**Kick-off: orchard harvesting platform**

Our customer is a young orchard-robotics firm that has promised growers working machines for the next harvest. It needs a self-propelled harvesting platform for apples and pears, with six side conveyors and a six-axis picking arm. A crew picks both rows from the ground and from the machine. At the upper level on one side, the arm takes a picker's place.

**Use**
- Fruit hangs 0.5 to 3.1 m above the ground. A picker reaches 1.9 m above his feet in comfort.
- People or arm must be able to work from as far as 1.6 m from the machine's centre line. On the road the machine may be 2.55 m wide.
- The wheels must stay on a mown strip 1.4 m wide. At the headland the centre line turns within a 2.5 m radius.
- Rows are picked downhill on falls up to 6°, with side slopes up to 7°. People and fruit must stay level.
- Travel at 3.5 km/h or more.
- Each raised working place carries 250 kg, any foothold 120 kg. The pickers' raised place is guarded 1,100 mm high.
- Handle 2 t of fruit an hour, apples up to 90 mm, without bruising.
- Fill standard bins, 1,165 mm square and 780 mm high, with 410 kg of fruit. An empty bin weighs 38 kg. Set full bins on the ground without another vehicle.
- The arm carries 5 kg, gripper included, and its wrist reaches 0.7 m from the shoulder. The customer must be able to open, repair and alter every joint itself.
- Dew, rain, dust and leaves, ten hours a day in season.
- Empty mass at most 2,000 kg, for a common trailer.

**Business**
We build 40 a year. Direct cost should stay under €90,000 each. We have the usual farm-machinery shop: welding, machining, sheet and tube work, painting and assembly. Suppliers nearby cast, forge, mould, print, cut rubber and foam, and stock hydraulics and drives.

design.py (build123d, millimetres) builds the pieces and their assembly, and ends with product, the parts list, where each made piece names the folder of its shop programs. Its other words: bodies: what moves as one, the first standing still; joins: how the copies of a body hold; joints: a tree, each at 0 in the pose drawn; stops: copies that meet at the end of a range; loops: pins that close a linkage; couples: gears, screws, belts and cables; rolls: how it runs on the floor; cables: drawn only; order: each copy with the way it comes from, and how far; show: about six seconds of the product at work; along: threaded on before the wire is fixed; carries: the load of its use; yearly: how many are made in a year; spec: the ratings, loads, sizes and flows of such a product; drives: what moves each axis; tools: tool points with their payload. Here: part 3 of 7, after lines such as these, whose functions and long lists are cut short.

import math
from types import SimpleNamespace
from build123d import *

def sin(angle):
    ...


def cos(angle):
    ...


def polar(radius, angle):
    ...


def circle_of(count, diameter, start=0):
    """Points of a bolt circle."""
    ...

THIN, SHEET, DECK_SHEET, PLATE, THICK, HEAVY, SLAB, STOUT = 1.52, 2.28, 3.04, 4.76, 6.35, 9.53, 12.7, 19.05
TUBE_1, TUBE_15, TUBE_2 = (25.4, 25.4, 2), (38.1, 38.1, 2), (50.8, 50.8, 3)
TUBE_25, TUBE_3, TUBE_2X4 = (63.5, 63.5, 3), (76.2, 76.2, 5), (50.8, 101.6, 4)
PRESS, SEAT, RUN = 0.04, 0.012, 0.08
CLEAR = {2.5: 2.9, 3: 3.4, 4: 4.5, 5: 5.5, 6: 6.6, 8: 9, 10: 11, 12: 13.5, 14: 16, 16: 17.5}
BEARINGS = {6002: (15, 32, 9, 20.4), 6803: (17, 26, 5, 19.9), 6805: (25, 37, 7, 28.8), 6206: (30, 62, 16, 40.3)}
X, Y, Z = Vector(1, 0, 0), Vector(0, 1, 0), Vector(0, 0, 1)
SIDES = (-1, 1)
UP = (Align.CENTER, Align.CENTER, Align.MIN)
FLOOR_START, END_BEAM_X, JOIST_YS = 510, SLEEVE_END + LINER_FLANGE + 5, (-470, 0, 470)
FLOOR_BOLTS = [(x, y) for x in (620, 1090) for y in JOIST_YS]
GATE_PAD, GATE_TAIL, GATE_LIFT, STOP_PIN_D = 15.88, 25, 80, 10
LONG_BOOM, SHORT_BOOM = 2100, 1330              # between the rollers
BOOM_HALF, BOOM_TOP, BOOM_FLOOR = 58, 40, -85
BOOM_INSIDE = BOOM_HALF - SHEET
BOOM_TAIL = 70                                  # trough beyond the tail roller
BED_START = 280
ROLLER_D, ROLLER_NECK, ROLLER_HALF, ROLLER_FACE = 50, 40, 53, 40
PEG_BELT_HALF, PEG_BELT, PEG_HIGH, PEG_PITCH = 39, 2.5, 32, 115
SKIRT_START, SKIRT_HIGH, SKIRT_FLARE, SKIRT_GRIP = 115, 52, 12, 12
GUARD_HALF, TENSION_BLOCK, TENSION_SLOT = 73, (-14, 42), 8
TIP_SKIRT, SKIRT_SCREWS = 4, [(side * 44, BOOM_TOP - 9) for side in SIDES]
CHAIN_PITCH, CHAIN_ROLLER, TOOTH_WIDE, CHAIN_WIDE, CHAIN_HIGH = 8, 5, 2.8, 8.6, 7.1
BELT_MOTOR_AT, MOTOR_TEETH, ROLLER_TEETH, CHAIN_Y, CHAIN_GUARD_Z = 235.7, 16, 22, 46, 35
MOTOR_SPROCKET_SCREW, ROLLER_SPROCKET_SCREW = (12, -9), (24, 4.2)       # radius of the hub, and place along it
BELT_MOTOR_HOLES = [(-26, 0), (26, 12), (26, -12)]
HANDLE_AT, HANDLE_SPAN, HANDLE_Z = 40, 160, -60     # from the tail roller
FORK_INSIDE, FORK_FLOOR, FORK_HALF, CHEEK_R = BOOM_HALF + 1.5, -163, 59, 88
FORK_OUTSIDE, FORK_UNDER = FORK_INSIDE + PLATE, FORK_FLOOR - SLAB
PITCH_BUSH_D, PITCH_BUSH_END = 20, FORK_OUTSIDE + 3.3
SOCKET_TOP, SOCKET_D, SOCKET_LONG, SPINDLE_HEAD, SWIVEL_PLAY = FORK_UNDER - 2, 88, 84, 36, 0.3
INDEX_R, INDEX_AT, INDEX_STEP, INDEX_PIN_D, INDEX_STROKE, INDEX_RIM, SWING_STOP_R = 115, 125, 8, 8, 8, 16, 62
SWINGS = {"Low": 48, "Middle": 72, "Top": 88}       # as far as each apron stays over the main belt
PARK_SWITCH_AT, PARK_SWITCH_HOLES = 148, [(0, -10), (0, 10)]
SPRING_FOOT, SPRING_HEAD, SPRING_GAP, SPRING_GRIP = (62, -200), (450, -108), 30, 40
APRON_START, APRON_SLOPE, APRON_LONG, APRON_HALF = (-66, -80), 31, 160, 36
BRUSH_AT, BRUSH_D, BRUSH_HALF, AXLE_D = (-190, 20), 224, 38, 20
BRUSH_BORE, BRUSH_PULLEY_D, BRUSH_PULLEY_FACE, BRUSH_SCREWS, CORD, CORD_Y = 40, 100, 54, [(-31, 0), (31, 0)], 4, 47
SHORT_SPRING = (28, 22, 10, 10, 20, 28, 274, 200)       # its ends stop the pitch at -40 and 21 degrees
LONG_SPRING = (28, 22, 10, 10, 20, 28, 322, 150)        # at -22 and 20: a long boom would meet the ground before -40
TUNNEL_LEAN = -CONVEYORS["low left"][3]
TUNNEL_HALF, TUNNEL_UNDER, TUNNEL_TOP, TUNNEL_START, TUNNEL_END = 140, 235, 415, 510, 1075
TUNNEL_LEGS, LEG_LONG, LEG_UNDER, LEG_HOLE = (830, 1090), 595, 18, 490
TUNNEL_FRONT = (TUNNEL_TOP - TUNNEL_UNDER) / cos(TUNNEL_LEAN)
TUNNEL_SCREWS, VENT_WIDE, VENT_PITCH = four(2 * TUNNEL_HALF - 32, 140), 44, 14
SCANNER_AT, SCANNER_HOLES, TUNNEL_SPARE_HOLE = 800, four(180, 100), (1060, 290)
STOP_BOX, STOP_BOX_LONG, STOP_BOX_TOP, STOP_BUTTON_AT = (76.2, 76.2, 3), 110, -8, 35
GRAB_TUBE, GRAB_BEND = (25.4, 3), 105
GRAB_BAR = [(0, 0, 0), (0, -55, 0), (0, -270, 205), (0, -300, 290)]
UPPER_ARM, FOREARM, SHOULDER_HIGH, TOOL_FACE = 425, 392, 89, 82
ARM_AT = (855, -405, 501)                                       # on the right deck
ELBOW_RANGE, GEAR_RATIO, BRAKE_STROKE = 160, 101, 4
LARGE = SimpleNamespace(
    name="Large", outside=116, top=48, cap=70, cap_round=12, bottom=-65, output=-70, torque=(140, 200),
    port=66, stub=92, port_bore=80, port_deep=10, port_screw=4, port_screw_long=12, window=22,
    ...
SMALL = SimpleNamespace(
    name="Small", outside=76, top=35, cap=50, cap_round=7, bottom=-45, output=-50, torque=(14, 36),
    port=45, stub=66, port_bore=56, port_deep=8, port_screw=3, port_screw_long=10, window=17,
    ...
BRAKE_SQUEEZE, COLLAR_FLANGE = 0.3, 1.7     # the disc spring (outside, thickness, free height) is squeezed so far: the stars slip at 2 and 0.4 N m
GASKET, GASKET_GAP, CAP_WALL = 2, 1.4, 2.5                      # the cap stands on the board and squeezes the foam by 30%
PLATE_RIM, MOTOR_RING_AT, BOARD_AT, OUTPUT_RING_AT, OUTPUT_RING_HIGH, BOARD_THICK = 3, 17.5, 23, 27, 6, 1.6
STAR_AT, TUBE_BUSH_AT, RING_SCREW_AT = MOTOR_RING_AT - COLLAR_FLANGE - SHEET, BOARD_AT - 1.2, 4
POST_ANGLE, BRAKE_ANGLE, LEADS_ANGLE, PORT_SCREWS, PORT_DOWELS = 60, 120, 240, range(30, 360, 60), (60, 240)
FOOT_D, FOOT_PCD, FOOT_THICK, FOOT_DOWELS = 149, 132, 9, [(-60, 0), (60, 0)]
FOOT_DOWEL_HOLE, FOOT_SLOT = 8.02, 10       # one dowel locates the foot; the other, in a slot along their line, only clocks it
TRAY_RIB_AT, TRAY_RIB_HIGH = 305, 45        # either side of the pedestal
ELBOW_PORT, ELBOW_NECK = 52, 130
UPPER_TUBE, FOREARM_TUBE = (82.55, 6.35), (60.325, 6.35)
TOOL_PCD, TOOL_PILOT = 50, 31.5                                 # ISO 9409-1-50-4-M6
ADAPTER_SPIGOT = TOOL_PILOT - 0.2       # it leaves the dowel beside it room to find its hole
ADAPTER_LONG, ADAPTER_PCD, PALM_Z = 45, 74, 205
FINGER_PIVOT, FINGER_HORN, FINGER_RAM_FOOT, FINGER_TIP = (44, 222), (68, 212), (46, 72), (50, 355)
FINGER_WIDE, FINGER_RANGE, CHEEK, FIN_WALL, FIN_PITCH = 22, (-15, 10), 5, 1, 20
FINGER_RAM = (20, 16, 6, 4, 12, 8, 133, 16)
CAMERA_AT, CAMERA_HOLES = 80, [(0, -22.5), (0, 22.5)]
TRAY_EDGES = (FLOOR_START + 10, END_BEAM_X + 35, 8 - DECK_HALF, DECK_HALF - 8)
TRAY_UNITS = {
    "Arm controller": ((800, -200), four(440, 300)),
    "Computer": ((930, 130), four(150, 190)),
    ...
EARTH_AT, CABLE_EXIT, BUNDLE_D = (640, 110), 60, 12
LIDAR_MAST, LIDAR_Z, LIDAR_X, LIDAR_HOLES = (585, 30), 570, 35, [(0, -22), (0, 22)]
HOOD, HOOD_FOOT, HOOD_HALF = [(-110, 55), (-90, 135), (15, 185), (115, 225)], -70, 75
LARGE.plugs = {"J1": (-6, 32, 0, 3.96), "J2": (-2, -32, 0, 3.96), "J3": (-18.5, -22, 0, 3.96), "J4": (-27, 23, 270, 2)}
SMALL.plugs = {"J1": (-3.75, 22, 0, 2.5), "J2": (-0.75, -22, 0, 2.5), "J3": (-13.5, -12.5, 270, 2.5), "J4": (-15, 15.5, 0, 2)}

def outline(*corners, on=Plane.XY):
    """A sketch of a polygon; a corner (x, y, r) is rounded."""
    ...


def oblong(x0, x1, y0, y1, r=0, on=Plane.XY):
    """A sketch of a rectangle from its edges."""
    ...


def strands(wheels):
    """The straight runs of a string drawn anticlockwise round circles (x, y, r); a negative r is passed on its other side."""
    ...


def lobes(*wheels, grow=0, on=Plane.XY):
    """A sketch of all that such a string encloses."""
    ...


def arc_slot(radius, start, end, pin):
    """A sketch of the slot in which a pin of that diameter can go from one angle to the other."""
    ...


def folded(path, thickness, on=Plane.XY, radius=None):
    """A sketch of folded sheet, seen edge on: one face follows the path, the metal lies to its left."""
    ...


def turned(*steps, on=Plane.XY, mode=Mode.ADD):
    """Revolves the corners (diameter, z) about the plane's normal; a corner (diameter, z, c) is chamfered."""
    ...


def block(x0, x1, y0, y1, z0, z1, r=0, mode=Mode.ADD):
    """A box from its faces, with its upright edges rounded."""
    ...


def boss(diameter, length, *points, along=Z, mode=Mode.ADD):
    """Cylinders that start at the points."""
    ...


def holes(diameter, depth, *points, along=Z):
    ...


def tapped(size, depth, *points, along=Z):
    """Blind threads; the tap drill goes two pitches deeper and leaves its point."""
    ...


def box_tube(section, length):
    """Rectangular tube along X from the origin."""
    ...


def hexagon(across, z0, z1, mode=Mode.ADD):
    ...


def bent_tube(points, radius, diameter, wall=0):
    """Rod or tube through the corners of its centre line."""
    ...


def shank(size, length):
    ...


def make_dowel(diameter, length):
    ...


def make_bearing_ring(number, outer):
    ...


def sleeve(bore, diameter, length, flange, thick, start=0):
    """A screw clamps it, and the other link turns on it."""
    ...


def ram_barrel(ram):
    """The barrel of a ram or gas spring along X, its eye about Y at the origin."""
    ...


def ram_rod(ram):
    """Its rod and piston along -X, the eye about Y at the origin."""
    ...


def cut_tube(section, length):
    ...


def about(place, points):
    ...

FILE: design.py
def trough(length):
    with BuildPart() as part:
        section = [(-BOOM_HALF, BOOM_TOP), (-BOOM_HALF, BOOM_FLOOR), (BOOM_HALF, BOOM_FLOOR), (BOOM_HALF, BOOM_TOP)]
        extrude(folded(section, SHEET, Plane.YZ.offset(-30), radius=3), length + BOOM_TAIL + 30)
        across = -BOOM_HALF
        holes(CLEAR[8], 2 * BOOM_HALF, (0, across, 0), along=Y)
        holes(16, 2 * BOOM_HALF, (BELT_MOTOR_AT, across, 0), along=Y)
        holes(CLEAR[5], 2 * BOOM_HALF, *[(BELT_MOTOR_AT + s, across, h) for s, h in BELT_MOTOR_HOLES], along=Y)
        extrude(lobes((length - TENSION_SLOT, 0, 4.5), (length + TENSION_SLOT, 0, 4.5), on=Plane.XZ), BOOM_HALF, both=True, mode=Mode.SUBTRACT)
        holes(8.7, 2 * BOOM_HALF, *[(length - HANDLE_AT + side * HANDLE_SPAN / 2, across, HANDLE_Z) for side in SIDES], along=Y)
        holes(24, SHEET, *[(s, 0, BOOM_FLOOR) for s in range(620, length, 300)])     # leaves and water fall out
    return part.part


def make_long_trough():
    return trough(LONG_BOOM)


def make_short_trough():
    return trough(SHORT_BOOM)

def slider_bed(length):
    top = ROLLER_D / 2 - 0.3
    with BuildPart() as part:
        section = [(BOOM_INSIDE, top - 22), (BOOM_INSIDE, top), (-BOOM_INSIDE, top), (-BOOM_INSIDE, top - 22)]
        extrude(folded(section, SHEET, Plane.YZ.offset(BED_START), radius=3), length - BED_START - 45)
    return part.part


def make_long_bed():
    return slider_bed(LONG_BOOM)


def make_short_bed():
    return slider_bed(SHORT_BOOM)


def make_tip_guard():
    """Closes the trough and takes the pull of the tension screws; its origin is on the tail roller."""
    end, floor = BOOM_TAIL + DECK_SHEET, BOOM_FLOOR - DECK_SHEET
    with BuildPart() as guard:
        section = [(-50, floor - 9), (end, floor - 9), (end, BOOM_TOP)]
        extrude(folded(section, DECK_SHEET, Plane.XZ, radius=4), GUARD_HALF, both=True)
        holes(CLEAR[6], DECK_SHEET, *[(BOOM_TAIL, side * (BOOM_HALF + SLAB / 2), 0) for side in SIDES], along=X)
        holes(CLEAR[4], DECK_SHEET, *[(BOOM_TAIL, *spot) for spot in SKIRT_SCREWS], along=X)
    return guard.part


def make_lug_pad():
    """Spreads the gas spring's push to the trough's walls."""
    with BuildPart() as pad:
        block(SPRING_HEAD[0] - 40, SPRING_HEAD[0] + 70, 6 - BOOM_HALF, BOOM_HALF - 6, BOOM_FLOOR - THICK, BOOM_FLOOR, r=8)
    return pad.part


def make_boom_lug():
    (s, h), top = SPRING_HEAD, BOOM_FLOOR - THICK
    with BuildPart() as lug:
        extrude(lobes((s, h, 15), (s + 55, top - 4, 0), (s + 55, top, 0), (s - 30, top, 0), (s - 30, top - 4, 0)), PLATE)
        holes(10.2, PLATE, SPRING_HEAD)
    return lug.part


def make_belt_roller():
    """Its necks take the sprocket and the brush's cord; its seats take two 6002 bearings."""
    _, seat, width, _ = BEARINGS[6002]
    half = [(ROLLER_D, ROLLER_FACE, 0.5), (ROLLER_NECK, ROLLER_FACE), (ROLLER_NECK, ROLLER_HALF, 0.5),
            (seat - SEAT, ROLLER_HALF, 0.5), (seat - SEAT, ROLLER_HALF - width), (28, ROLLER_HALF - width)]
    with BuildPart() as roller:
        turned(*half, *[(d, -z, *c) for d, z, *c in half[::-1]])
    return roller.part


def make_roller_axle():
    seat, _, width, _ = BEARINGS[6002]
    seat, shoulder = seat - 2 * SEAT, ROLLER_HALF - width - 0.1      # the standing rings slide on, and have end play
    half = [(18, shoulder), (seat, shoulder), (seat, BOOM_INSIDE, 0.5), (0, BOOM_INSIDE)]
    with BuildPart() as axle:
        turned(*half, *[(d, -z, *c) for d, z, *c in half[::-1]])
        for side in SIDES:
            tapped(8, 17, (0, 0, side * BOOM_INSIDE), along=-side * Z)
    return axle.part


def make_tension_block():
    with BuildPart() as part:
        block(*TENSION_BLOCK, -13, 13, 0, SLAB, r=3)
        holes(CLEAR[8], SLAB)
        tapped(6, 24, (TENSION_BLOCK[1], 0, SLAB / 2), along=-X)
    return part.part


def peg_belt(length):
    top = ROLLER_D / 2 + PEG_BELT
    with BuildPart() as belt:
        rollers = [(0, 0, ROLLER_D / 2), (length, 0, ROLLER_D / 2)]
        extrude(lobes(*rollers, grow=PEG_BELT, on=Plane.XZ), PEG_BELT_HALF, both=True)
        extrude(lobes(*rollers, on=Plane.XZ), PEG_BELT_HALF, both=True, mode=Mode.SUBTRACT)
        with Locations(*[(s, 0, side * (top + PEG_HIGH / 2 - 0.5)) for s in range(20, length, PEG_PITCH) for side in SIDES]):
            Box(7, 56, PEG_HIGH)
    return belt.part


def make_long_peg_belt():
    return peg_belt(LONG_BOOM)


def make_short_peg_belt():
    return peg_belt(SHORT_BOOM)


def skirt_section():
    """It is pushed over the trough's edge, which ends at the origin."""
    half = SHEET / 2
    return [(-half, 0), (-half, -SKIRT_GRIP), (-half - 3, -SKIRT_GRIP), (-half - 3, 4), (-1.5, 8), (SKIRT_FLARE - 1.5, SKIRT_HIGH),
            (SKIRT_FLARE + 1.5, SKIRT_HIGH), (half + 1.5, 8), (half + 3, 4), (half + 3, -SKIRT_GRIP), (half, -SKIRT_GRIP), (half, 0)]


def skirt(length):
    with BuildPart() as part:
        extrude(outline(*skirt_section(), on=Plane.YZ), (length + BOOM_TAIL - SKIRT_START) / 2, both=True)
    return part.part


def make_long_skirt():
    return skirt(LONG_BOOM)


def make_short_skirt():
    return skirt(SHORT_BOOM)


def make_tip_skirt():
    with BuildPart() as part:
        block(-GUARD_HALF, GUARD_HALF, BOOM_TOP - 18, BOOM_TOP + SKIRT_HIGH, 0, TIP_SKIRT, r=6)
        holes(CLEAR[4], TIP_SKIRT, *SKIRT_SCREWS)
    return part.part


def make_skirt_strip():
    with BuildPart() as strip:
        block(-GUARD_HALF, GUARD_HALF, BOOM_TOP - 17, BOOM_TOP - 1, 0, THIN, r=4)
        holes(CLEAR[4], THIN, *SKIRT_SCREWS)
    return strip.part


def make_belt_gearmotor():
    with BuildPart() as case:
        block(-36, 38, -27, 27, 0, 46, r=12)
        boss(34, 6, (0, 0, 46))
        turned((0, 38), (40, 38), (40, 50), (60, 50, 3), (60, 175, 6), (0, 175), on=Plane((0, 0, 33), z_dir=X))
        holes(10.1, 30)
        holes(5, 10, *BELT_MOTOR_HOLES)
    return case.part


def make_belt_gearmotor_shaft():
    with BuildPart() as shaft:
        turned((0, -30), (10, -30, 0.5), (10, 29.9), (0, 29.9))
        block(4, 6, -5, 5, -30, -14, mode=Mode.SUBTRACT)
    return shaft.part


def pitch_radius(teeth):
    return CHAIN_PITCH / 2 / sin(180 / teeth)


def sprocket(teeth, bore, hub, start, end):
    """The flanks of its teeth are left out"""
    boss(2 * pitch_radius(teeth) + 3, TOOTH_WIDE, (0, 0, -TOOTH_WIDE / 2))
    holes(CHAIN_ROLLER + 0.1, TOOTH_WIDE, *[(x, y, -TOOTH_WIDE / 2) for x, y in circle_of(teeth, 2 * pitch_radius(teeth))])
    boss(2 * hub, end - start, (0, 0, start))
    holes(bore + 0.03, end - start, (0, 0, start))


def make_motor_sprocket():
    hub, screw = MOTOR_SPROCKET_SCREW
    with BuildPart() as wheel:
        sprocket(MOTOR_TEETH, 10, hub, -15, TOOTH_WIDE / 2)
        holes(5, hub, (0, 0, screw), along=X)
    return wheel.part


def make_roller_sprocket():
    hub, screw = ROLLER_SPROCKET_SCREW
    with BuildPart() as wheel:
        sprocket(ROLLER_TEETH, ROLLER_NECK, hub, ROLLER_FACE - CHAIN_Y, 8)
        holes(4, hub, (0, 0, screw), along=X)
    return wheel.part


def make_drive_chain():
    # Its links are drawn as one band that straddles the teeth
    wheels = [(0, 0, pitch_radius(ROLLER_TEETH)), (BELT_MOTOR_AT, 0, pitch_radius(MOTOR_TEETH))]
    with BuildPart() as chain:
        extrude(lobes(*wheels, grow=CHAIN_HIGH / 2, on=Plane.XZ), CHAIN_WIDE / 2, both=True)
        extrude(lobes(*wheels, grow=-CHAIN_HIGH / 2, on=Plane.XZ), CHAIN_WIDE / 2, both=True, mode=Mode.SUBTRACT)
        extrude(lobes(*wheels, grow=1.52, on=Plane.XZ), TOOTH_WIDE / 2 + 0.1, both=True, mode=Mode.SUBTRACT)
    return chain.part


def make_chain_guard():
    """It lies over the chain, and is cut back where the skirt grips the wall."""
    inner, end, notch = PEG_BELT_HALF - 3, BED_START - 10, BOOM_INSIDE - 3.5
    with BuildPart() as guard:
        extrude(outline((-30, inner, 4), (end, inner, 4), (end, notch, 4), (SKIRT_START - 3, notch), (SKIRT_START - 3, BOOM_INSIDE), (-30, BOOM_INSIDE)), DECK_SHEET / 2, both=True)
    return guard.part


def make_fork_base():
    """Its ear carries the index plunger; for a left conveyor it is turned over."""
    ear, half = polar(INDEX_R, INDEX_AT), FORK_OUTSIDE + 4
    with BuildPart() as base:
        block(-FORK_HALF, FORK_HALF, -half, half, 0, SLAB)
        extrude(lobes((0, 0, 45), (*ear, INDEX_RIM)), SLAB)
        holes(SPINDLE_HEAD + 0.3, SLAB)
        holes(16, SLAB, ear)
        holes(8, SLAB, polar(SWING_STOP_R, INDEX_AT))
    return base.part


def fork_cheek(*wheels):
    with BuildPart() as cheek:
        extrude(lobes(*wheels, (-130, -118, 8), (-FORK_HALF, FORK_FLOOR, 0), (FORK_HALF, FORK_FLOOR, 0)), PLATE)
        holes(PITCH_BUSH_D, PLATE)
    return cheek.part


def make_round_cheek():
    return fork_cheek((-8, 8, CHEEK_R))


def make_low_cheek():
    return fork_cheek((18, 0, 62), (-95, 85, 14), (-125, 40, 14))


def make_fork_lug():
    """It reaches round the base's front edge."""
    (x, z), back, top = SPRING_FOOT, SOCKET_D / 2 + 2, FORK_FLOOR - 4
    with BuildPart() as lug:
        extrude(outline((back, FORK_UNDER), (back, z - 15, 12), (x + 17, z - 15, 12), (x + 17, top - 18, 10), (FORK_HALF + 3, top), (FORK_HALF, top), (FORK_HALF, FORK_UNDER)), PLATE)
        holes(10.2, PLATE, SPRING_FOOT)
    return lug.part


def make_apron_plate():
    with BuildPart() as plate:
        block(0, 90, -FORK_INSIDE, FORK_INSIDE, -DECK_SHEET, 0)
    return plate.part


def make_apron():
    neck = FORK_INSIDE - 6
    with BuildPart() as apron:
        half = [(0, neck), (120, neck, 20), (APRON_LONG, APRON_HALF, 10)]
        extrude(outline(*half, *[(x, -y, *r) for x, y, *r in half[::-1]]), 4)
    return apron.part


def make_swivel_spindle():
    """Its origin is under the fork's base. The lower ring slides on, and has end play to the washer on the shoulder, so that the pair needs no setting."""
    (bore, _, width, _), end = BEARINGS[6206], -2 - SOCKET_LONG - SWIVEL_PLAY
    with BuildPart() as spindle:
        turned((0, SLAB - 2), (SPINDLE_HEAD, SLAB - 2, 0.5), (SPINDLE_HEAD, 0), (38, 0), (38, -2), (bore + SEAT, -2), (bore + SEAT, -3 - width),
               (bore - SEAT, -6 - width), (bore - SEAT, end, 0.5), (16.2, end), (16.2, end - 3), (20, end - 3), (20, end - 30, 1.5), (0, end - 30))
    return spindle.part


def make_swivel_socket():
    """Seats for two sealed deep-groove ball bearings 6206; the upper one carries the weight."""
    _, seat, width, _ = BEARINGS[6206]
    with BuildPart() as socket:
        turned((SOCKET_D, 0, 1), (SOCKET_D, -SOCKET_LONG, 1), (seat - SEAT, -SOCKET_LONG, 0.5), (seat - SEAT, width - SOCKET_LONG),
               (seat - 6, width - SOCKET_LONG), (seat - 6, -width), (seat - SEAT, -width), (seat - SEAT, 0, 0.5))
    return socket.part


def park_switch_place():
    """It sees the fork's ear in the quadrant's first two holes."""
    return Rot(0, 0, INDEX_STEP / 2) * Pos(PARK_SWITCH_AT, 0, 0)


def quadrant(level):
    """Its origin is on the swivel's axis, and its X goes through the first hole."""
    swing = SWINGS[level]
    with BuildPart() as plate:
        revolve(oblong(0, INDEX_R + INDEX_RIM, 0, THICK, on=Plane.XZ), Axis.Z, swing)
        extrude(lobes((SWING_STOP_R, 0, INDEX_RIM), (INDEX_R, 0, INDEX_RIM)), THICK)
        extrude(lobes((0, 0, 0), (*polar(INDEX_R, swing), INDEX_RIM), (*polar(SOCKET_D / 2 + 6, swing + 60), 0)), THICK)
        if level == "Top":
            extrude(oblong(-30, 13, -18, 18, 4, on=Plane(park_switch_place())), THICK)
            holes(4, THICK, *[(park_switch_place() * Pos(spot)).position for spot in PARK_SWITCH_HOLES])
        holes(SOCKET_D, THICK)
        holes(INDEX_PIN_D + 0.1, THICK, *[polar(INDEX_R, angle) for angle in range(0, swing + 1, INDEX_STEP)])
        extrude(arc_slot(SWING_STOP_R, 0, swing, 13), THICK, mode=Mode.SUBTRACT)
    return plate.part


def make_low_quadrant():
    return quadrant("Low")


def make_middle_quadrant():
    return quadrant("Middle")


def make_top_quadrant():
    return quadrant("Top")


def make_park_switch():
    with BuildPart() as switch:
        block(-13, 13, -15, 15, 0, 11, r=3)
        holes(CLEAR[4], 11, *PARK_SWITCH_HOLES)
    return switch.part


def make_swivel_bearing_inner_ring():
    return make_bearing_ring(6206, outer=False)


def make_swivel_bearing_outer_ring():
    return make_bearing_ring(6206, outer=True)


def make_stop_pin():
    return make_dowel(STOP_PIN_D, 40)


def make_index_plunger():
    with BuildPart() as body:
        hexagon(19, 0, 22)
        shank(16, 12)
        holes(INDEX_PIN_D + 0.05, 34, (0, 0, -12))
        holes(12.1, 3 + INDEX_STROKE, (0, 0, 2))
    return body.part


def make_index_pin():
    """With its knob; the plunger's spring holds it down."""
    tip = -SLAB - INDEX_STROKE
    with BuildPart() as pin:
        turned((0, tip), (INDEX_PIN_D, tip, 0.8), (INDEX_PIN_D, 2), (12, 2), (12, 5), (INDEX_PIN_D, 5), (INDEX_PIN_D, 22.5), (17, 22.5), (17, 32), (31, 37), (31, 44, 2), (0, 44))
    return pin.part


def make_pitch_bush():
    with BuildPart() as bush:
        sleeve(8.5, PITCH_BUSH_D, PITCH_BUSH_END - 3 - BOOM_HALF, 31, 3, start=BOOM_HALF)
    return bush.part


def make_long_gas_spring_barrel():
    with BuildPart() as barrel:
        ram_barrel(LONG_SPRING)
    return barrel.part


def make_long_gas_spring_rod():
    with BuildPart() as rod:
        ram_rod(LONG_SPRING)
    return rod.part


def make_short_gas_spring_barrel():
    with BuildPart() as barrel:
        ram_barrel(SHORT_SPRING)
    return barrel.part


def make_short_gas_spring_rod():
    with BuildPart() as rod:
        ram_rod(SHORT_SPRING)
    return rod.part


def make_shoulder_screw():
    with BuildPart() as screw:
        turned((0, -SPRING_GRIP - 13), (8, -SPRING_GRIP - 13, 0.6), (8, -SPRING_GRIP), (10, -SPRING_GRIP), (10, 0), (16, 0), (16, 7, 0.8), (0, 7))
        hexagon(5, 3, 7, Mode.SUBTRACT)
    return screw.part


def make_brush_arm():
    with BuildPart() as arm:
        extrude(lobes((*BRUSH_AT, 20), (-50, -30, 12), (-50, 40, 12)), THICK)
        holes(CLEAR[10], THICK, BRUSH_AT)
    return arm.part


def make_brush_axle():
    """A screw holds its foot to the brush's arm; the hub runs between that arm and its head."""
    foot, head = FORK_OUTSIDE, -BRUSH_HALF - 0.5
    with BuildPart() as axle:
        turned((0, foot), (AXLE_D - 0.2, foot, 0.5), (AXLE_D - 0.2, head), (28, head), (28, head - 5, 1), (0, head - 5))
        tapped(10, 22, (0, 0, foot), along=-Z)
    return axle.part


def make_brush_hub():
    """Plain bearing and pulley in one."""
    rim, bore, half = BRUSH_PULLEY_D + 2 * CORD, AXLE_D, CORD / 2 + 0.5
    with BuildPart() as hub:
        turned((bore, -BRUSH_HALF, 0.5), (BRUSH_BORE - RUN, -BRUSH_HALF, 0.5), (BRUSH_BORE - RUN, BRUSH_HALF), (76, BRUSH_HALF), (76, CORD_Y - 6), (rim, CORD_Y - 6, 0.5),
               (rim, CORD_Y - half), (BRUSH_PULLEY_D, CORD_Y - half), (BRUSH_PULLEY_D, CORD_Y + half), (rim, CORD_Y + half), (rim, BRUSH_PULLEY_FACE, 0.5),
               (BRUSH_BORE, BRUSH_PULLEY_FACE), (BRUSH_BORE, FORK_OUTSIDE - 0.3, 0.5), (bore, FORK_OUTSIDE - 0.3, 0.5))
        holes(CLEAR[5], BRUSH_PULLEY_FACE - BRUSH_HALF, *[(x, y, BRUSH_HALF) for x, y in BRUSH_SCREWS])
    return hub.part


def make_transfer_brush():
    # The bristles are one solid
    with BuildPart() as brush:
        turned((BRUSH_BORE, -BRUSH_HALF), (64, -BRUSH_HALF), (64, 3 - BRUSH_HALF), (BRUSH_D, -BRUSH_HALF, 5), (BRUSH_D, BRUSH_HALF, 5), (BRUSH_BORE, BRUSH_HALF))
        holes(5, 12, *[(x, y, BRUSH_HALF - 12) for x, y in BRUSH_SCREWS])
    return brush.part


def make_brush_cord():
    """It is crossed, so that the brush's underside goes with the fruit."""
    # Its round section is drawn square, and its two runs as one where they cross
    wheels = [(0, 0, (ROLLER_NECK + CORD) / 2), (*BRUSH_AT, -(BRUSH_PULLEY_D + CORD) / 2)]
    (a, b), (c, d) = strands(wheels)
    with BuildPart() as cord:
        for centre, start, end, away in ((Vector(0, 0), d, a, 1), (Vector(BRUSH_AT), b, c, -1)):
            with BuildSketch(Plane.XZ) as half:
                with BuildLine(mode=Mode.PRIVATE):
                    arc = ThreePointArc(start, centre - away * Vector(BRUSH_AT).normalized() * (start - centre).length, end)
                SlotArc(arc, CORD)
            extrude(half.sketch, CORD / 2, both=True)
        for start, end in ((a, b), (c, d)):
            extrude(lobes((start.X, start.Y, CORD / 2), (end.X, end.Y, CORD / 2), on=Plane.XZ), CORD / 2, both=True)
    return cord.part


def upright(s, h, to):
    """The point at height `to` over the boom that lies plumb with (s, h)."""
    return s + (h - to) * sin(TUNNEL_LEAN) / cos(TUNNEL_LEAN), to


def tunnel_section():
    return [upright(TUNNEL_END, TUNNEL_TOP, TUNNEL_UNDER), (TUNNEL_END, TUNNEL_TOP), (TUNNEL_START, TUNNEL_TOP), upright(TUNNEL_START, TUNNEL_TOP, TUNNEL_UNDER)]


def tunnel_front():
    """The middle of the tunnel's front face, with Y up it."""
    (s0, h0), (s1, h1) = tunnel_section()[:2]
    return Plane(((s0 + s1) / 2, 0, (h0 + h1) / 2), x_dir=Y, z_dir=(cos(TUNNEL_LEAN), 0, sin(TUNNEL_LEAN)))


def leg_hole(leg):
    s, h = polar(LEG_HOLE - LEG_UNDER, 90 + TUNNEL_LEAN)
    return leg + s, BOOM_FLOOR - TUBE_1[1] / 2 + h


def make_tunnel_roof():
    front = tunnel_front()
    with BuildPart() as roof:
        extrude(folded(tunnel_section(), THIN, Plane.XZ), TUNNEL_HALF - THIN, both=True)
        holes(CLEAR[5], THIN, *[(SCANNER_AT + s, y, TUNNEL_TOP - THIN) for s, y in SCANNER_HOLES])
        holes(CLEAR[4], THIN, *[front.from_local_coords(spot) for spot in TUNNEL_SCREWS], along=-front.z_dir)
        extrude(oblong(-100, 100, -55, 55, 10, on=front), -THIN, mode=Mode.SUBTRACT)       # to wipe the scanner's lens
    return roof.part


def make_tunnel_cover():
    """Its vent lets the lamps' heat out."""
    with BuildPart() as cover:
        block(-TUNNEL_HALF, TUNNEL_HALF, -TUNNEL_FRONT / 2, TUNNEL_FRONT / 2 - 2, 0, THIN, r=4)
        holes(CLEAR[4], THIN, *TUNNEL_SCREWS)
        for y in (-VENT_PITCH, 0, VENT_PITCH):
            extrude(lobes((-VENT_WIDE / 2, y, 2), (VENT_WIDE / 2, y, 2)), THIN, mode=Mode.SUBTRACT)
    return cover.part


def make_star_knob():
    with BuildPart() as knob:
        turned((0, 0), (20, 0), (20, 14), (50, 18), (50, 32, 3), (0, 32))
        holes(14, 32, *circle_of(7, 56))
        shank(6, 30)
    return knob.part


def make_tunnel_side():
    front_foot, front, back, back_foot = tunnel_section()
    with BuildPart() as side:
        extrude(outline(front_foot, (*front, 4.5), (*back, 4.5), back_foot), THIN)
        holes(8.7, THIN, *map(leg_hole, TUNNEL_LEGS), TUNNEL_SPARE_HOLE)
    return side.part


def make_tunnel_leg():
    with BuildPart() as leg:
        box_tube(TUBE_1, LEG_LONG)
        holes(CLEAR[6], TUBE_1[1], (LEG_HOLE, 0, -TUBE_1[1] / 2))
    return leg.part


def make_tunnel_bearer():
    return cut_tube(TUBE_1, 2 * TUNNEL_HALF)


def make_grab_bar():
    with BuildPart() as bar:
        bent_tube(GRAB_BAR, GRAB_BEND, *GRAB_TUBE)
    return bar.part


def make_tube_plug():
    with BuildPart() as plug:
        turned((0, -12), (19.48, -12, 1), (19.48, 0), (GRAB_TUBE[0], 0), (GRAB_TUBE[0], 5, 2), (0, 5))
    return plug.part


def make_tunnel_curtain():
    """Keeps the daylight off the fruit."""
    front, back = tunnel_section()[0][0] - 8, TUNNEL_LEGS[0] - 130
    with BuildPart() as curtain:
        extrude(outline((back, TUNNEL_UNDER + 25), upright(front, TUNNEL_UNDER, TUNNEL_UNDER + 25), (*upright(front, TUNNEL_UNDER, 65), 10), (*upright(back, TUNNEL_UNDER, 65), 10)), 3)
    return curtain.part


def make_bristle_strip():
    with BuildPart() as strip:
        block(0, 6, -50, 50, -4, 18)
        with Locations(*[(3, y, -46) for y in range(-45, 46, 10)]):
            Box(3, 8, 86)
    return strip.part


def make_fruit_scanner():
    with BuildPart() as scanner:
        block(-105, 105, -65, 65, -70, 0, r=10)
        boss(44, 25, (0, 0, -95))
        boss(36, 10, (-65, 0, -80), (65, 0, -80))
        holes(5, 12, *[(s, y, -12) for s, y in SCANNER_HOLES])
    return scanner.part


def make_stop_box():
    with BuildPart() as box:
        box_tube(STOP_BOX, STOP_BOX_LONG)
        holes(22.5, STOP_BOX[1], (STOP_BUTTON_AT, 0, 0))
    return box.part


def make_stop_box_end():
    half = STOP_BOX[0] / 2 - 1
    with BuildPart() as end:
        extrude(oblong(-half, half, -half, half, 4, on=Plane.YZ), SHEET)
    return end.part


def make_stop_button():
    with BuildPart() as button:
        turned((0, -16), (22, -16, 1), (22, 0), (30, 0), (30, 8), (22, 12), (22, 24), (40, 26), (40, 32), (28, 38), (0, 39))
    return button.part


def make_stop_contact():
    with BuildPart() as contact:
        block(-20, 20, -15, 15, -42, 0, r=3)
        holes(22, 18, (0, 0, -18))
    return contact.part


def make_stop_station():
    with BuildPart() as station:
        unit_foot("Stop station")
        block(-34, 34, -34, 34, 4, 55, r=6)
        turned((0, 55), (22, 55), (22, 72), (40, 74), (40, 80), (28, 86), (0, 87))
    return station.part


def make_bow_handle():
    half = HANDLE_SPAN / 2
    with BuildPart() as handle:
        extrude(outline((-half - 12, 0), (-half - 12, 8), (-half + 12, 8), (-half + 34, 56, 18), (half - 34, 56, 18), (half - 12, 8), (half + 12, 8), (half + 12, 0),
                        (half - 26, 0), (half - 44, 42, 8), (44 - half, 42, 8), (26 - half, 0), on=Plane.XZ), 11, both=True)
        holes(CLEAR[6], 8, (-half, 0), (half, 0))
    return handle.part


def around(radius, z, start=POST_ANGLE, count=3):
    return [(x, y, z) for x, y in circle_of(count, 2 * radius, start)]


def gear_screws(j, z):
    return around(j.gear_pcd / 2, z, 180 / j.gear_screws, j.gear_screws)


def output_screws(j, z):
    return around(j.output_pcd / 2, z, 15, 12)


def radial_holes(diameter, on, angles, length=50):
    """The plane lies through them, square to the axis of their port or spigot."""
    for angle in angles:
        holes(diameter, length, on.from_local_coords(polar(18, angle)), along=on.x_dir * cos(angle) + on.y_dir * sin(angle))


def spigot_holes(j, on):
    """Six screws hold a spigot in its port; two dowels clock it and carry the torque."""
    radial_holes(j.port_screw, on, PORT_SCREWS)
    radial_holes(j.port_screw + 0.01, on, PORT_DOWELS)


def port(j, face, reach):
    """Bores a port into the plane, for an output flange or a tube's end."""
    turned((0, 1), (j.port_bore + 3, 1), (j.port_bore, -0.5), (j.port_bore, -j.port_deep), (0, -j.port_deep), on=face, mode=Mode.SUBTRACT)
    radial_holes(CLEAR[j.port_screw], face.offset(-j.port_deep / 2), PORT_SCREWS, reach - 18)
    radial_holes(j.port_screw - 0.02, face.offset(-j.port_deep / 2), PORT_DOWELS, reach - 18)


def side_port(j):
    return Plane((j.port, 0, 0), x_dir=Z, z_dir=X)


def housing_skin(j, stock=0):
    """The casting's outside, with so much more on the three faces that are machined."""
    with BuildPart() as skin:
        boss(j.outside, 200, (0, 0, -100))
        boss(j.stub, j.port + stock, (0, 0, 0), along=X)
        fillet([e for e in skin.edges() if e.geom_type == GeomType.BSPLINE], 3)
        block(-100, 100, -100, 100, j.bottom - stock, j.top + stock, mode=Mode.INTERSECT)
    return skin.part


def housing_bores(j):
    """Corners (diameter, z) from the gear's seat up to the board's room."""
    _, seat, width, _ = BEARINGS[j.bearing]
    return [(j.gear + 0.04, j.bottom), (j.gear + 0.04, j.gear_top), (seat - 3, j.gear_top), (seat - 3, j.web_top - width), (seat + 0.02, j.web_top - width),
            (seat + 0.02, j.web_top), (j.stator - 5, j.web_top), (j.stator - 5, j.web_top + 1.5), (j.stator + 0.04, j.web_top + 1.5),
            (j.stator + 0.04, j.plate), (j.room, j.plate), (j.room, j.top)]


def housing(j):
    bores = housing_bores(j)
    with BuildPart() as part:
        add(housing_skin(j))
        turned((0, j.bottom), (j.gear + 1.04, j.bottom), (j.gear + 0.04, j.bottom + 0.5), *bores[1:-1], (j.room, j.top - 0.5), (j.room + 1, j.top), (0, j.top), mode=Mode.SUBTRACT)
        port(j, side_port(j), j.stub / 2 + 1)
        extrude(lobes((0, 0, 7), (0, j.window, 7), on=Plane.YZ.offset(j.stator / 2 + 4)), j.port, mode=Mode.SUBTRACT)       # the cable's way to the board
        tapped(j.gear_screw, j.gear_screw_long + j.gear_under - j.gear_top + 1, *gear_screws(j, j.gear_top))
        tapped(3, 7, *around(j.post_r, j.plate), along=-Z)
    return part.part


def make_large_housing():
    return housing(LARGE)


def make_small_housing():
    return housing(SMALL)


def gear_name(j):
    return f"strain wave reducer, size {25 if j is LARGE else 14}, {GEAR_RATIO}:1, hollow, with crossed roller bearing"


def gear_ring(j):
    with BuildPart() as ring:
        turned((j.gear_output + 0.2, j.gear_under), (j.gear, j.gear_under, 0.5), (j.gear, j.gear_top, 0.5), (j.cam + 0.4, j.gear_top),
               (j.cam + 0.4, j.gear_top - 3), (j.gear_output + 0.2, j.gear_top - 3))
        holes(CLEAR[j.gear_screw], j.gear_top - j.gear_under, *gear_screws(j, j.gear_under))
    return ring.part


def make_large_gear_ring():
    return gear_ring(LARGE)


def make_small_gear_ring():
    return gear_ring(SMALL)


def gear_output(j):
    floor = j.gear_top - j.cam_wide - 1.5
    with BuildPart() as output:
        turned((j.pilot, j.collar_top, 0.5), (j.gear_output, j.collar_top, 0.5), (j.gear_output, j.gear_top - 3.1), (j.cam + 0.4, j.gear_top - 3.1), (j.cam + 0.4, floor), (j.pilot, floor))
        holes(j.output_screw, 7, *output_screws(j, j.collar_top))
    return output.part


def make_large_gear_output():
    return gear_output(LARGE)


def make_small_gear_output():
    return gear_output(SMALL)


def wave_generator(j):
    bore = BEARINGS[j.bearing][0] - 1
    with BuildPart() as cam:
        turned((bore, j.gear_top - j.cam_wide - 0.5), (j.cam, j.gear_top - j.cam_wide - 0.5, 1), (j.cam, j.gear_top - 0.5, 1), (bore, j.gear_top - 0.5, 0.3))
    return cam.part


def make_large_wave_generator():
    return wave_generator(LARGE)


def make_small_wave_generator():
    return wave_generator(SMALL)


def stator(j):
    under, top = j.web_top + 1.5, j.plate - 3
    with BuildPart() as part:
        turned((j.air_gap + 0.6, under), (j.stator, under, 0.5), (j.stator, top - 4), (j.stator - 4, top - 4), (j.stator - 4, top, 1.5), (j.air_gap + 0.6, top, 1))
    return part.part


def make_large_stator():
    return stator(LARGE)


def make_small_stator():
    return stator(SMALL)


def rotor(j):
    with BuildPart() as part:
        turned((j.rotor_bore + 0.04, j.web_top + 2), (j.air_gap, j.web_top + 2), (j.air_gap, j.plate - 5), (j.rotor_bore + 0.04, j.plate - 5))
    return part.part


def make_large_rotor():
    return rotor(LARGE)


def make_small_rotor():
    return rotor(SMALL)


def rotor_shaft(j):
    """Seats for the wave generator, two bearings, the magnets, the brake's collars and the encoder ring."""
    bore, _, width, between = BEARINGS[j.bearing]
    seat, end, tail, low, high = bore + SEAT, bore - 1 + 2 * SEAT, bore - 1 - RUN, j.gear_top - j.cam_wide - 0.5, j.plate + MOTOR_RING_AT + 3
    collar = j.plate + spring_seat(j) - COLLAR_FLANGE
    with BuildPart() as shaft:
        turned((j.shaft_bore, low), (end, low, 0.4), (end, j.gear_top - 0.5), (seat, j.gear_top - 0.5), (seat, j.web_top), (between - 0.3, j.web_top),
               (between - 0.3, j.web_top + 1), (j.rotor_bore, j.web_top + 1, 0.4), (j.rotor_bore, j.plate - 1, 0.4), (between - 0.3, j.plate - 1),
               (between - 0.3, j.plate), (seat, j.plate), (seat, collar), (tail, collar), (tail, high, 0.4), (j.shaft_bore, high))
    return shaft.part


def make_large_rotor_shaft():
    return rotor_shaft(LARGE)


def make_small_rotor_shaft():
    return rotor_shaft(SMALL)


def bearing_plate(j):
    """The upper bearing floats in it."""
    _, seat, width, _ = BEARINGS[j.bearing]
    with BuildPart() as plate:
        turned((seat + SEAT, 0, 0.3), (j.room - RUN, 0, 0.3), (j.room - RUN, PLATE_RIM, 0.3), (seat + 6, PLATE_RIM), (seat + 6, width + 2, 0.5),
               (seat - 3, width + 2), (seat - 3, width + 0.2), (seat + SEAT, width + 0.2))
        holes(CLEAR[3], PLATE_RIM, *around(j.post_r, 0))
        holes(4, PLATE_RIM, polar(j.star - 2, BRAKE_ANGLE))
        holes(6, PLATE_RIM, polar(j.stator / 2 - 4, LEADS_ANGLE))
    return plate.part


def make_large_bearing_plate():
    return bearing_plate(LARGE)


def make_small_bearing_plate():
    return bearing_plate(SMALL)


def make_stand_off():
    with BuildPart() as post:
        hexagon(5.5, 0, BOARD_AT - PLATE_RIM)
        shank(3, 8)
        holes(3, 8, (0, 0, BOARD_AT - PLATE_RIM - 8))
    return post.part


def make_brake_solenoid():
    with BuildPart() as solenoid:
        turned((0, 0), (11, 0), (11, 9.5, 0.5), (4.1, 9.5), (4.1, 3 + BRAKE_STROKE), (6.1, 3 + BRAKE_STROKE), (6.1, 1), (0, 1))
        shank(4, PLATE_RIM)
    return solenoid.part


def make_brake_pin():
    """It is drawn pulled in, as when the arm is at work."""
    with BuildPart() as pin:
        turned((0, 1), (6, 1), (6, 3), (4, 3), (4, 10, 0.4), (0, 10))
    return pin.part


def collar_sleeve(j):
    return BEARINGS[j.bearing][0] + 3


def spring_seat(j):
    return STAR_AT - j.spring[2] + BRAKE_SQUEEZE


def brake_collar(j):
    """Two meet sleeve to sleeve, with the star and the disc spring between their flanges."""
    bore, outside, high = BEARINGS[j.bearing][0] - 1, j.spring[0], COLLAR_FLANGE + (STAR_AT + SHEET - spring_seat(j)) / 2
    with BuildPart() as collar:
        turned((bore, 0, 0.3), (outside, 0), (outside, COLLAR_FLANGE), (collar_sleeve(j), COLLAR_FLANGE), (collar_sleeve(j), high, 0.3), (bore, high, 0.3))
    return collar.part


def make_large_brake_collar():
    return brake_collar(LARGE)


def make_small_brake_collar():
    return brake_collar(SMALL)


def brake_spring(j):
    """It is drawn free."""
    (outside, thick, free), bore = j.spring, collar_sleeve(j) + 0.2
    with BuildPart() as spring:
        turned((bore, 0), (outside, free - thick), (outside, free), (bore, thick))
    return spring.part


def make_large_brake_spring():
    return brake_spring(LARGE)


def make_small_brake_spring():
    return brake_spring(SMALL)


def brake_star(j):
    """With the current off, the solenoid's pin rises between its arms; the rotor then slips in it until the joint stands."""
    with BuildPart() as star:
        boss(j.spring[0] + 2, SHEET)
        for turn in (0, 90):
            extrude(lobes((*polar(j.star - 2.5, turn), 2.5), (*polar(2.5 - j.star, turn), 2.5)), SHEET)
        holes(collar_sleeve(j) + 0.2, SHEET)
    return star.part


def make_large_brake_star():
    return brake_star(LARGE)


def make_small_brake_star():
    return brake_star(SMALL)


def magnet_ring(bore, wall, high):
    turned((bore, 0), (bore + 2 * wall, 0), (bore + 2 * wall, high), (bore, high))


def motor_ring(j):
    with BuildPart() as ring:
        magnet_ring(BEARINGS[j.bearing][0] - 1, 3.5, 3)
    return ring.part


def make_large_motor_ring():
    return motor_ring(LARGE)


def make_small_motor_ring():
    return motor_ring(SMALL)


def output_ring(j):
    """A set screw holds it, so that board and output flange can come off."""
    with BuildPart() as ring:
        magnet_ring(j.journal, 4, OUTPUT_RING_HIGH)
        holes(3, j.journal, (0, 0, RING_SCREW_AT), along=X)
    return ring.part

def make_large_output_ring():
    return output_ring(LARGE)


def make_small_output_ring():
    return output_ring(SMALL)


def output_flange(j):
    end, floor = j.output - j.port_deep + 0.5, j.output + 1
    with BuildPart() as flange:
        turned((j.recess, end), (j.port_bore - RUN, end, 0.5), (j.port_bore - RUN, j.output), (j.collar, j.output, 0.3), (j.collar, j.collar_top, 0.5), (j.pilot - 0.02, j.collar_top),
               (j.pilot - 0.02, j.collar_top + 2, 0.5), (j.journal, j.collar_top + 2, 0.15), (j.journal, floor), (j.recess, floor))
        holes(CLEAR[j.output_screw], j.collar_top - floor, *output_screws(j, floor))
        spigot_holes(j, Plane.XY.offset(j.output - j.port_deep / 2))
    return flange.part


def make_large_output_flange():
    return output_flange(LARGE)


def make_small_output_flange():
    return output_flange(SMALL)


def tube_bush(j):
    with BuildPart() as bush:
        turned((j.journal + 0.02, 0), (j.board_bore + PRESS, 0, 0.3), (j.board_bore + PRESS, 4), (j.journal + 0.02, 4))
    return bush.part


def make_large_tube_bush():
    return tube_bush(LARGE)


def make_small_tube_bush():
    return tube_bush(SMALL)


def cable_tube(j):
    """It turns with the output: it keeps the cable off the rotor and brings the output's angle up to the board, where it runs in a bush."""
    low, high, bore, end = j.output + 1, j.plate + OUTPUT_RING_AT + OUTPUT_RING_HIGH, j.tube - 2 * j.tube_wall, j.journal - 0.03
    foot, neck = j.collar_top + 2, j.plate + TUBE_BUSH_AT - 0.5
    with BuildPart() as tube:
        turned((bore, low), (end, low, 0.3), (end, foot), (j.tube, foot), (j.tube, neck), (end, neck), (end, high, 0.3), (bore, high))
    return tube.part


def make_large_cable_tube():
    return cable_tube(LARGE)


def make_small_cable_tube():
    return cable_tube(SMALL)


def seal_ring(j):
    """Covers the gear's screws and holds the seal."""
    under, hollow = j.output + 0.5, j.gear - 3
    with BuildPart() as ring:
        turned((j.collar + 6, under), (j.stub + 5, under), (j.outside, j.bottom - 2), (j.outside, j.bottom), (j.gear + 0.135, j.bottom), (j.gear + 0.135, j.gear_under - 0.2, 0.4),
               (hollow, j.gear_under - 0.2), (hollow, j.gear_under - j.gear_screw - 0.5), (j.collar + 6, j.gear_under - j.gear_screw - 0.5))
    return ring.part


def make_large_seal_ring():
    return seal_ring(LARGE)


def make_small_seal_ring():
    return seal_ring(SMALL)


def shaft_seal(j):
    with BuildPart() as seal:
        turned((j.collar + 6.08, 0), (j.collar + 6.08, 4), (j.collar + 4, 4), (j.collar + 4, 1.4), (j.collar - 0.6, 3), (j.collar - 0.6, 2), (j.collar + 3, 0))
    return seal.part


def make_large_shaft_seal():
    return shaft_seal(LARGE)


def make_small_shaft_seal():
    return shaft_seal(SMALL)


def board_notch(j):
    """The cable from the side port comes up through it."""
    return j.post_r - 4, 5


def drive_board(j):
    start, half = board_notch(j)
    with BuildPart() as board:
        boss(j.room - 1, BOARD_THICK)
        extrude(lobes((start + half, 0, half), (j.room, 0, half)), BOARD_THICK, mode=Mode.SUBTRACT)
        holes(j.board_bore, BOARD_THICK)
        holes(3.2, BOARD_THICK, *around(j.post_r, 0))
    return board.part


def make_large_drive_board():
    return drive_board(LARGE)


def make_small_drive_board():
    return drive_board(SMALL)


def cap_seat(j):
    """Where the cap's screws bear."""
    return j.plate + BOARD_AT + j.cap_screw - 6


def cap(j):
    wall, board, rim = CAP_WALL, j.plate + BOARD_AT + BOARD_THICK, j.top + GASKET_GAP
    with BuildPart() as part:
        revolve(outline((0, j.cap), (j.outside / 2, j.cap, j.cap_round), (j.outside / 2, rim), (j.outside / 2 - wall, rim),
                        (j.outside / 2 - wall, j.cap - wall, j.cap_round - wall), (0, j.cap - wall), on=Plane.XZ), Axis.Z)
        boss(10, j.cap - 2 - j.top - 0.5, *around(j.post_r, j.top + 0.5))
        boss(7, j.top + 1 - board, *around(j.post_r, board))
        holes(CLEAR[3], j.cap, *around(j.post_r, board))
        holes(6.4, j.cap, *around(j.post_r, cap_seat(j)))
    return part.part


def make_large_cap():
    return cap(LARGE)


def make_small_cap():
    return cap(SMALL)


def cap_gasket(j):
    with BuildPart() as gasket:
        boss(j.outside, GASKET)
        holes(j.outside - 2 * CAP_WALL - 2, GASKET)
    return gasket.part


def make_large_cap_gasket():
    return cap_gasket(LARGE)


def make_small_cap_gasket():
    return cap_gasket(SMALL)


def arm_tube(j, stock, length):
    """Its spigots stand beyond 0 and the length."""
    (outside, wall), spigot, reach = stock, j.port_bore - RUN, j.port_deep - 0.5
    with BuildPart() as tube:
        turned((outside - 2 * wall, -reach), (spigot, -reach, 0.5), (spigot, 0), (outside, 0), (outside, length), (spigot, length), (spigot, length + reach, 0.5), (outside - 2 * wall, length + reach))
        for z, inward in ((-j.port_deep / 2, Z), (length + j.port_deep / 2, -Z)):
            spigot_holes(j, Plane((0, 0, z), x_dir=X, z_dir=inward))
    return tube.part


def make_upper_arm_tube():
    return arm_tube(LARGE, UPPER_TUBE, UPPER_ARM - 2 * LARGE.port)


def make_forearm_tube():
    return arm_tube(SMALL, FOREARM_TUBE, FOREARM - ELBOW_NECK - SMALL.port)


def elbow_body(wall=0, beyond=0):
    """The elbow's outside; with a wall, the room inside it. Its ends go on beyond the two ports."""
    barrel, neck = LARGE.stub / 2 - wall, SMALL.stub / 2 - wall
    with BuildPart() as body:
        revolve(outline((0, -barrel), (barrel, -barrel, barrel - 2), (barrel, ELBOW_PORT + beyond), (0, ELBOW_PORT + beyond), on=Plane.XZ), Axis.Z)
        turned((0, 0), (2 * neck + 12, 0), (2 * neck, ELBOW_NECK - 20), (2 * neck, ELBOW_NECK + beyond), (0, ELBOW_NECK + beyond), on=Plane((0, 0, 0), x_dir=Z, z_dir=X))
        fillet([e for e in body.edges() if e.geom_type == GeomType.BSPLINE], 6)
    return body.part


def elbow_ports():
    return (LARGE, Plane.XY.offset(ELBOW_PORT)), (SMALL, Plane((ELBOW_NECK, 0, 0), x_dir=Z, z_dir=X))


def make_elbow():
    with BuildPart() as elbow:
        add(elbow_body())
        add(elbow_body(wall=8), mode=Mode.SUBTRACT)
        for j, face in elbow_ports():
            port(j, face, j.stub / 2 + 1)
    return elbow.part


def make_arm_foot():
    high = SHOULDER_HIGH + LARGE.output
    with BuildPart() as foot:
        turned((40, 0, 0.5), (FOOT_D, 0, 0.5), (FOOT_D, FOOT_THICK, 1), (LARGE.stub, FOOT_THICK), (LARGE.stub, high), (40, high))
        port(LARGE, Plane.XY.offset(high), LARGE.stub / 2 + 1)
        holes(CLEAR[8], FOOT_THICK, *circle_of(4, FOOT_PCD, 45))
        holes(FOOT_DOWEL_HOLE, FOOT_THICK, FOOT_DOWELS[0])
        with BuildSketch(), Locations(FOOT_DOWELS[1]):
            SlotOverall(FOOT_SLOT, FOOT_DOWEL_HOLE)
        extrude(amount=FOOT_THICK, mode=Mode.SUBTRACT)
    return foot.part


def make_tool_flange():
    """Its origin is on the tool's face, with Z into the wrist."""
    high = TOOL_FACE + SMALL.output
    with BuildPart() as flange:
        turned((TOOL_PILOT, 0, 0.5), (63, 0, 0.5), (63, 6.5), (75, 6.5, 1), (75, high - 14), (SMALL.stub, high - 9.5), (SMALL.stub, high), (20, high), (20, 6), (TOOL_PILOT, 6))
        port(SMALL, Plane.XY.offset(high), SMALL.stub / 2 + 1)
        tapped(6, 12, *circle_of(4, TOOL_PCD, 45))
        turned((0, -1), (6.02, -1), (6.02, 8), (0, 9.8), on=Plane((TOOL_PCD / 2, 0, 0)), mode=Mode.SUBTRACT)
    return flange.part


def make_gripper_adapter():
    with BuildPart() as adapter:
        turned((20, -4), (ADAPTER_SPIGOT, -4, 0.5), (ADAPTER_SPIGOT, 0), (72, 0, 1), (72, ADAPTER_LONG - 16), (84, ADAPTER_LONG - 10), (84, ADAPTER_LONG, 0.5),
               (64, ADAPTER_LONG, 0.5), (64, 8), (20, 8))
        holes(CLEAR[6], 8, *circle_of(4, TOOL_PCD, 45))
        holes(5.98, 8, (TOOL_PCD / 2, 0))
        tapped(4, 8, *[(x, y, ADAPTER_LONG) for x, y in circle_of(4, ADAPTER_PCD, 45)], along=-Z)
    return adapter.part


def fork_lugs(pin, base, gap):
    """Two cheeks that stand on the height `base` and carry a pin at (r, z)."""
    r, z = pin
    with BuildPart() as lugs:
        for y in (gap / 2, -gap / 2 - CHEEK):
            extrude(lobes(*[(r, z, 7), (r - 12, base, 0), (r + 7, base, 0)], on=Plane.XZ.offset(-y - CHEEK)), CHEEK)
        holes(4.3, 60, (r, -30, z), along=Y)
    return lugs.part


def make_gripper_body():
    back, palm = ADAPTER_LONG + 7, PALM_Z - 8
    lugs = [fork_lugs(FINGER_RAM_FOOT, back - 1, FINGER_RAM[5] + 0.6), fork_lugs(FINGER_PIVOT, PALM_Z - 1, FINGER_WIDE + 0.6)]
    with BuildPart() as body:
        turned((50, ADAPTER_LONG), (110, ADAPTER_LONG), (110, back), (58, back), (58, palm - 24), (100, palm), (108, palm), (108, PALM_Z, 2.5), (14, PALM_Z),
               (14, PALM_Z - 16), (50, PALM_Z - 30))
        with PolarLocations(0, 4):
            add(lugs)
        block(40, CAMERA_AT + 12, -32, 32, ADAPTER_LONG, back, r=8)
        holes(CLEAR[3], 7, *[(CAMERA_AT + x, y, ADAPTER_LONG) for x, y in CAMERA_HOLES])
        holes(CLEAR[4], 7, *[(x, y, ADAPTER_LONG) for x, y in circle_of(4, ADAPTER_PCD, 45)])
        holes(14, 70, (-25, -25, back + 30), along=X + Y)       # for the suction line
    return body.part


def finger_face():
    """The ends of the face that meets the fruit."""
    return (FINGER_PIVOT[0] - 7, FINGER_PIVOT[1] + 22), (FINGER_TIP[0] - 2, FINGER_TIP[1])


def make_finger():
    """A fin-ray finger: its thin flanks and ribs give 5 under the grip of 15 N, and its tip curls round the fruit."""
    (r0, z0), (r1, z1) = finger_face()
    inner = lambda z: r0 + (r1 - r0) * (z - z0) / (z1 - z0)
    outer = lambda z: r0 + 28 + (r1 + 4 - r0 - 28) * (z - z0) / (z1 - z0)
    with BuildPart() as finger:
        extrude(lobes((*FINGER_PIVOT, 7), (*FINGER_HORN, 7), (outer(z0), z0, 0), (r0, z0, 0), on=Plane.XZ), FINGER_WIDE / 2, both=True)
        extrude(outline((r0, z0), (outer(z0), z0), (outer(z1), z1), (r1, z1), on=Plane.XZ), FINGER_WIDE / 2, both=True)
        for low in range(z0 + 2, z1 - FIN_PITCH, FIN_PITCH):
            high = low + FIN_PITCH - FIN_WALL
            cell = outline((inner(low) + FIN_WALL, low), (outer(low) - FIN_WALL, low), (outer(high) - FIN_WALL, high), (inner(high) + FIN_WALL, high), on=Plane.XZ)
            extrude(cell, FINGER_WIDE / 2, both=True, mode=Mode.SUBTRACT)
        block(FINGER_HORN[0] - 11, 90, -FINGER_RAM[5] / 2 - 0.3, FINGER_RAM[5] / 2 + 0.3, 190, FINGER_HORN[1] + 11, mode=Mode.SUBTRACT)
        holes(4.3, 60, *[(r, -30, z) for r, z in (FINGER_PIVOT, FINGER_HORN)], along=Y)
    return finger.part


def make_finger_pad():
    with BuildPart() as pad:
        block(10, math.dist(*finger_face()), -FINGER_WIDE / 2, FINGER_WIDE / 2, 0, 2, r=3)
    return pad.part


def make_finger_ram_barrel():
    with BuildPart() as barrel:
        ram_barrel(FINGER_RAM)
    return barrel.part


def make_finger_ram_rod():
    with BuildPart() as rod:
        ram_rod(FINGER_RAM)
    return rod.part


def make_threaded_insert():
    with BuildPart() as insert:
        turned((10, 0), (13.8, 0), (13.8, -14, 0.6), (10, -14))
    return insert.part


def make_suction_cup():
    with BuildPart() as cup:
        turned((4, -14), (10, -14, 0.6), (10, 0), (16, 0), (16, 40), (32, 48), (20, 55), (36, 62), (24, 68), (40, 78), (37, 78), (4, 66))
    return cup.part


def make_depth_camera():
    with BuildPart() as camera:
        extrude(lobes((0, -32.5, 12.5), (0, 32.5, 12.5)), 25)
        holes(11, 1, *[(0, y, 24) for y in (-32, -10, 18, 33)])
        holes(3, 5, *CAMERA_HOLES)
    return camera.part


def make_robot_tray():
    with BuildPart() as tray:
        block(*TRAY_EDGES, 0, THICK, r=12)
        holes(CLEAR[8], THICK, *FLOOR_BOLTS)
        holes(6, THICK, EARTH_AT, *[p for place, feet in TRAY_UNITS.values() for p in about(place, feet)])
        for (x, y), wide, long in (((800, -200), 360, 220), ((810, 350), 270, 110)):
            block(x - wide / 2, x + wide / 2, y - long / 2, y + long / 2, 0, THICK, r=20, mode=Mode.SUBTRACT)
    return tray.part


def make_pedestal():
    with BuildPart() as column:
        box_tube(TUBE_3, ARM_AT[2] - THICK - SLAB)
        holes(25, 40, (CABLE_EXIT, 0, 0))       # the arm's cable leaves here
    return column.part


def make_pedestal_beam():
    return cut_tube(TUBE_25, TRAY_RIB_AT - TUBE_3[0] / 2)


def make_tray_rib():
    """It closes a beam's end, and takes the arm's moment to the screws in two joists."""
    front, beam, tall, rear = TRAY_EDGES[2] + 12, ARM_AT[1] + TUBE_25[0] / 2, TUBE_25[1] + 4, JOIST_YS[1] + 10
    with BuildPart() as rib:
        extrude(outline((front, 0), (rear, 0), (rear, 20, 8), (beam + 200, TRAY_RIB_HIGH), (beam + 12, TRAY_RIB_HIGH, 6), (beam + 3, tall, 4),
                        (front + 35, tall, 8), (front, 25, 8)), THICK)
    return rib.part


def make_grommet():
    with BuildPart() as grommet:
        turned((LARGE.bus, -7), (25.08, -7, 1), (25.08, 0), (31, 0), (31, 2, 1), (LARGE.bus, 2))
    return grommet.part


def make_earth_lug():
    with BuildPart() as lug:
        extrude(lobes((0, 0, 6), (0, 14, 3)), 1.6)
        boss(6, 10, (0, 12, 3), along=Y)
        holes(6.4, 1.6)
    return lug.part


def strap(tube):
    """It goes round a tube along Z and the bundle that lies on it at +X."""
    wheels = [(0, 0, tube / 2), ((tube + BUNDLE_D) / 2 + 0.2, 0, BUNDLE_D / 2)]
    with BuildPart() as band:
        extrude(lobes(*wheels, grow=1.5), 8, both=True)
        extrude(lobes(*wheels), 8, both=True, mode=Mode.SUBTRACT)
    return band.part


def make_upper_arm_strap():
    return strap(UPPER_TUBE[0])


def make_forearm_strap():
    return strap(FOREARM_TUBE[0])


def make_pedestal_plate():
    with BuildPart() as plate:
        boss(FOOT_D + 9, SLAB)
        holes(40, SLAB)
        holes(8, SLAB, *circle_of(4, FOOT_PCD, 45))
        holes(7.98, SLAB, *FOOT_DOWELS)
    return plate.part


def unit_foot(name):
    feet = TRAY_UNITS[name][1]
    x, y = (value + 10 for value in feet[-1])
    block(-x, x, -y, y, 0, 4, r=6)
    holes(CLEAR[6], 4, *feet)


def make_arm_controller():
    with BuildPart() as cabinet:
        unit_foot("Arm controller")
        block(-237, 237, -134, 134, 4, 423, r=10)
        for x in (-70, 150):
            turned((0, -1), (92, -1), (92, 6, 2), (74, 6), (74, 2), (30, 2), (30, 6), (0, 6), on=Plane((x, -134, 150), z_dir=-Y))
        block(-235.5, 235.5, -132.5, 132.5, 6, 421.5, r=8.5, mode=Mode.SUBTRACT)
        holes(20, 3, (55, -135, 66), along=Y)
    return cabinet.part


def make_computer():
    with BuildPart() as case:
        unit_foot("Computer")
        block(-80, 80, -82, 82, 4, 70, r=5)
        with GridLocations(16, 0, 10, 1), Locations((0, 0, 70)):
            Box(4, 160, 18, align=UP)
    return case.part


def make_inverter():
    with BuildPart() as case:
        unit_foot("Inverter")
        block(-68, 68, -82, 82, 4, 150, r=8)
    return case.part


def make_compressor():
    with BuildPart() as unit:
        unit_foot("Compressor")
        turned((0, -150), (130, -150, 25), (130, 150, 25), (0, 150), on=Plane((0, 0, 66), z_dir=X))
        block(-90, 90, -40, 40, 100, 150, r=8)
        turned((0, -80), (76, -80, 6), (76, 70, 6), (0, 70), on=Plane((0, 0, 180), z_dir=X))
    return unit.part


def make_lidar_mast():
    return cut_tube(TUBE_1, LIDAR_Z - THICK - DECK_SHEET)


def make_lidar_hood():
    with BuildPart() as hood:
        extrude(folded(HOOD[::-1], THIN, Plane.XZ), HOOD_HALF, both=True)
    return hood.part
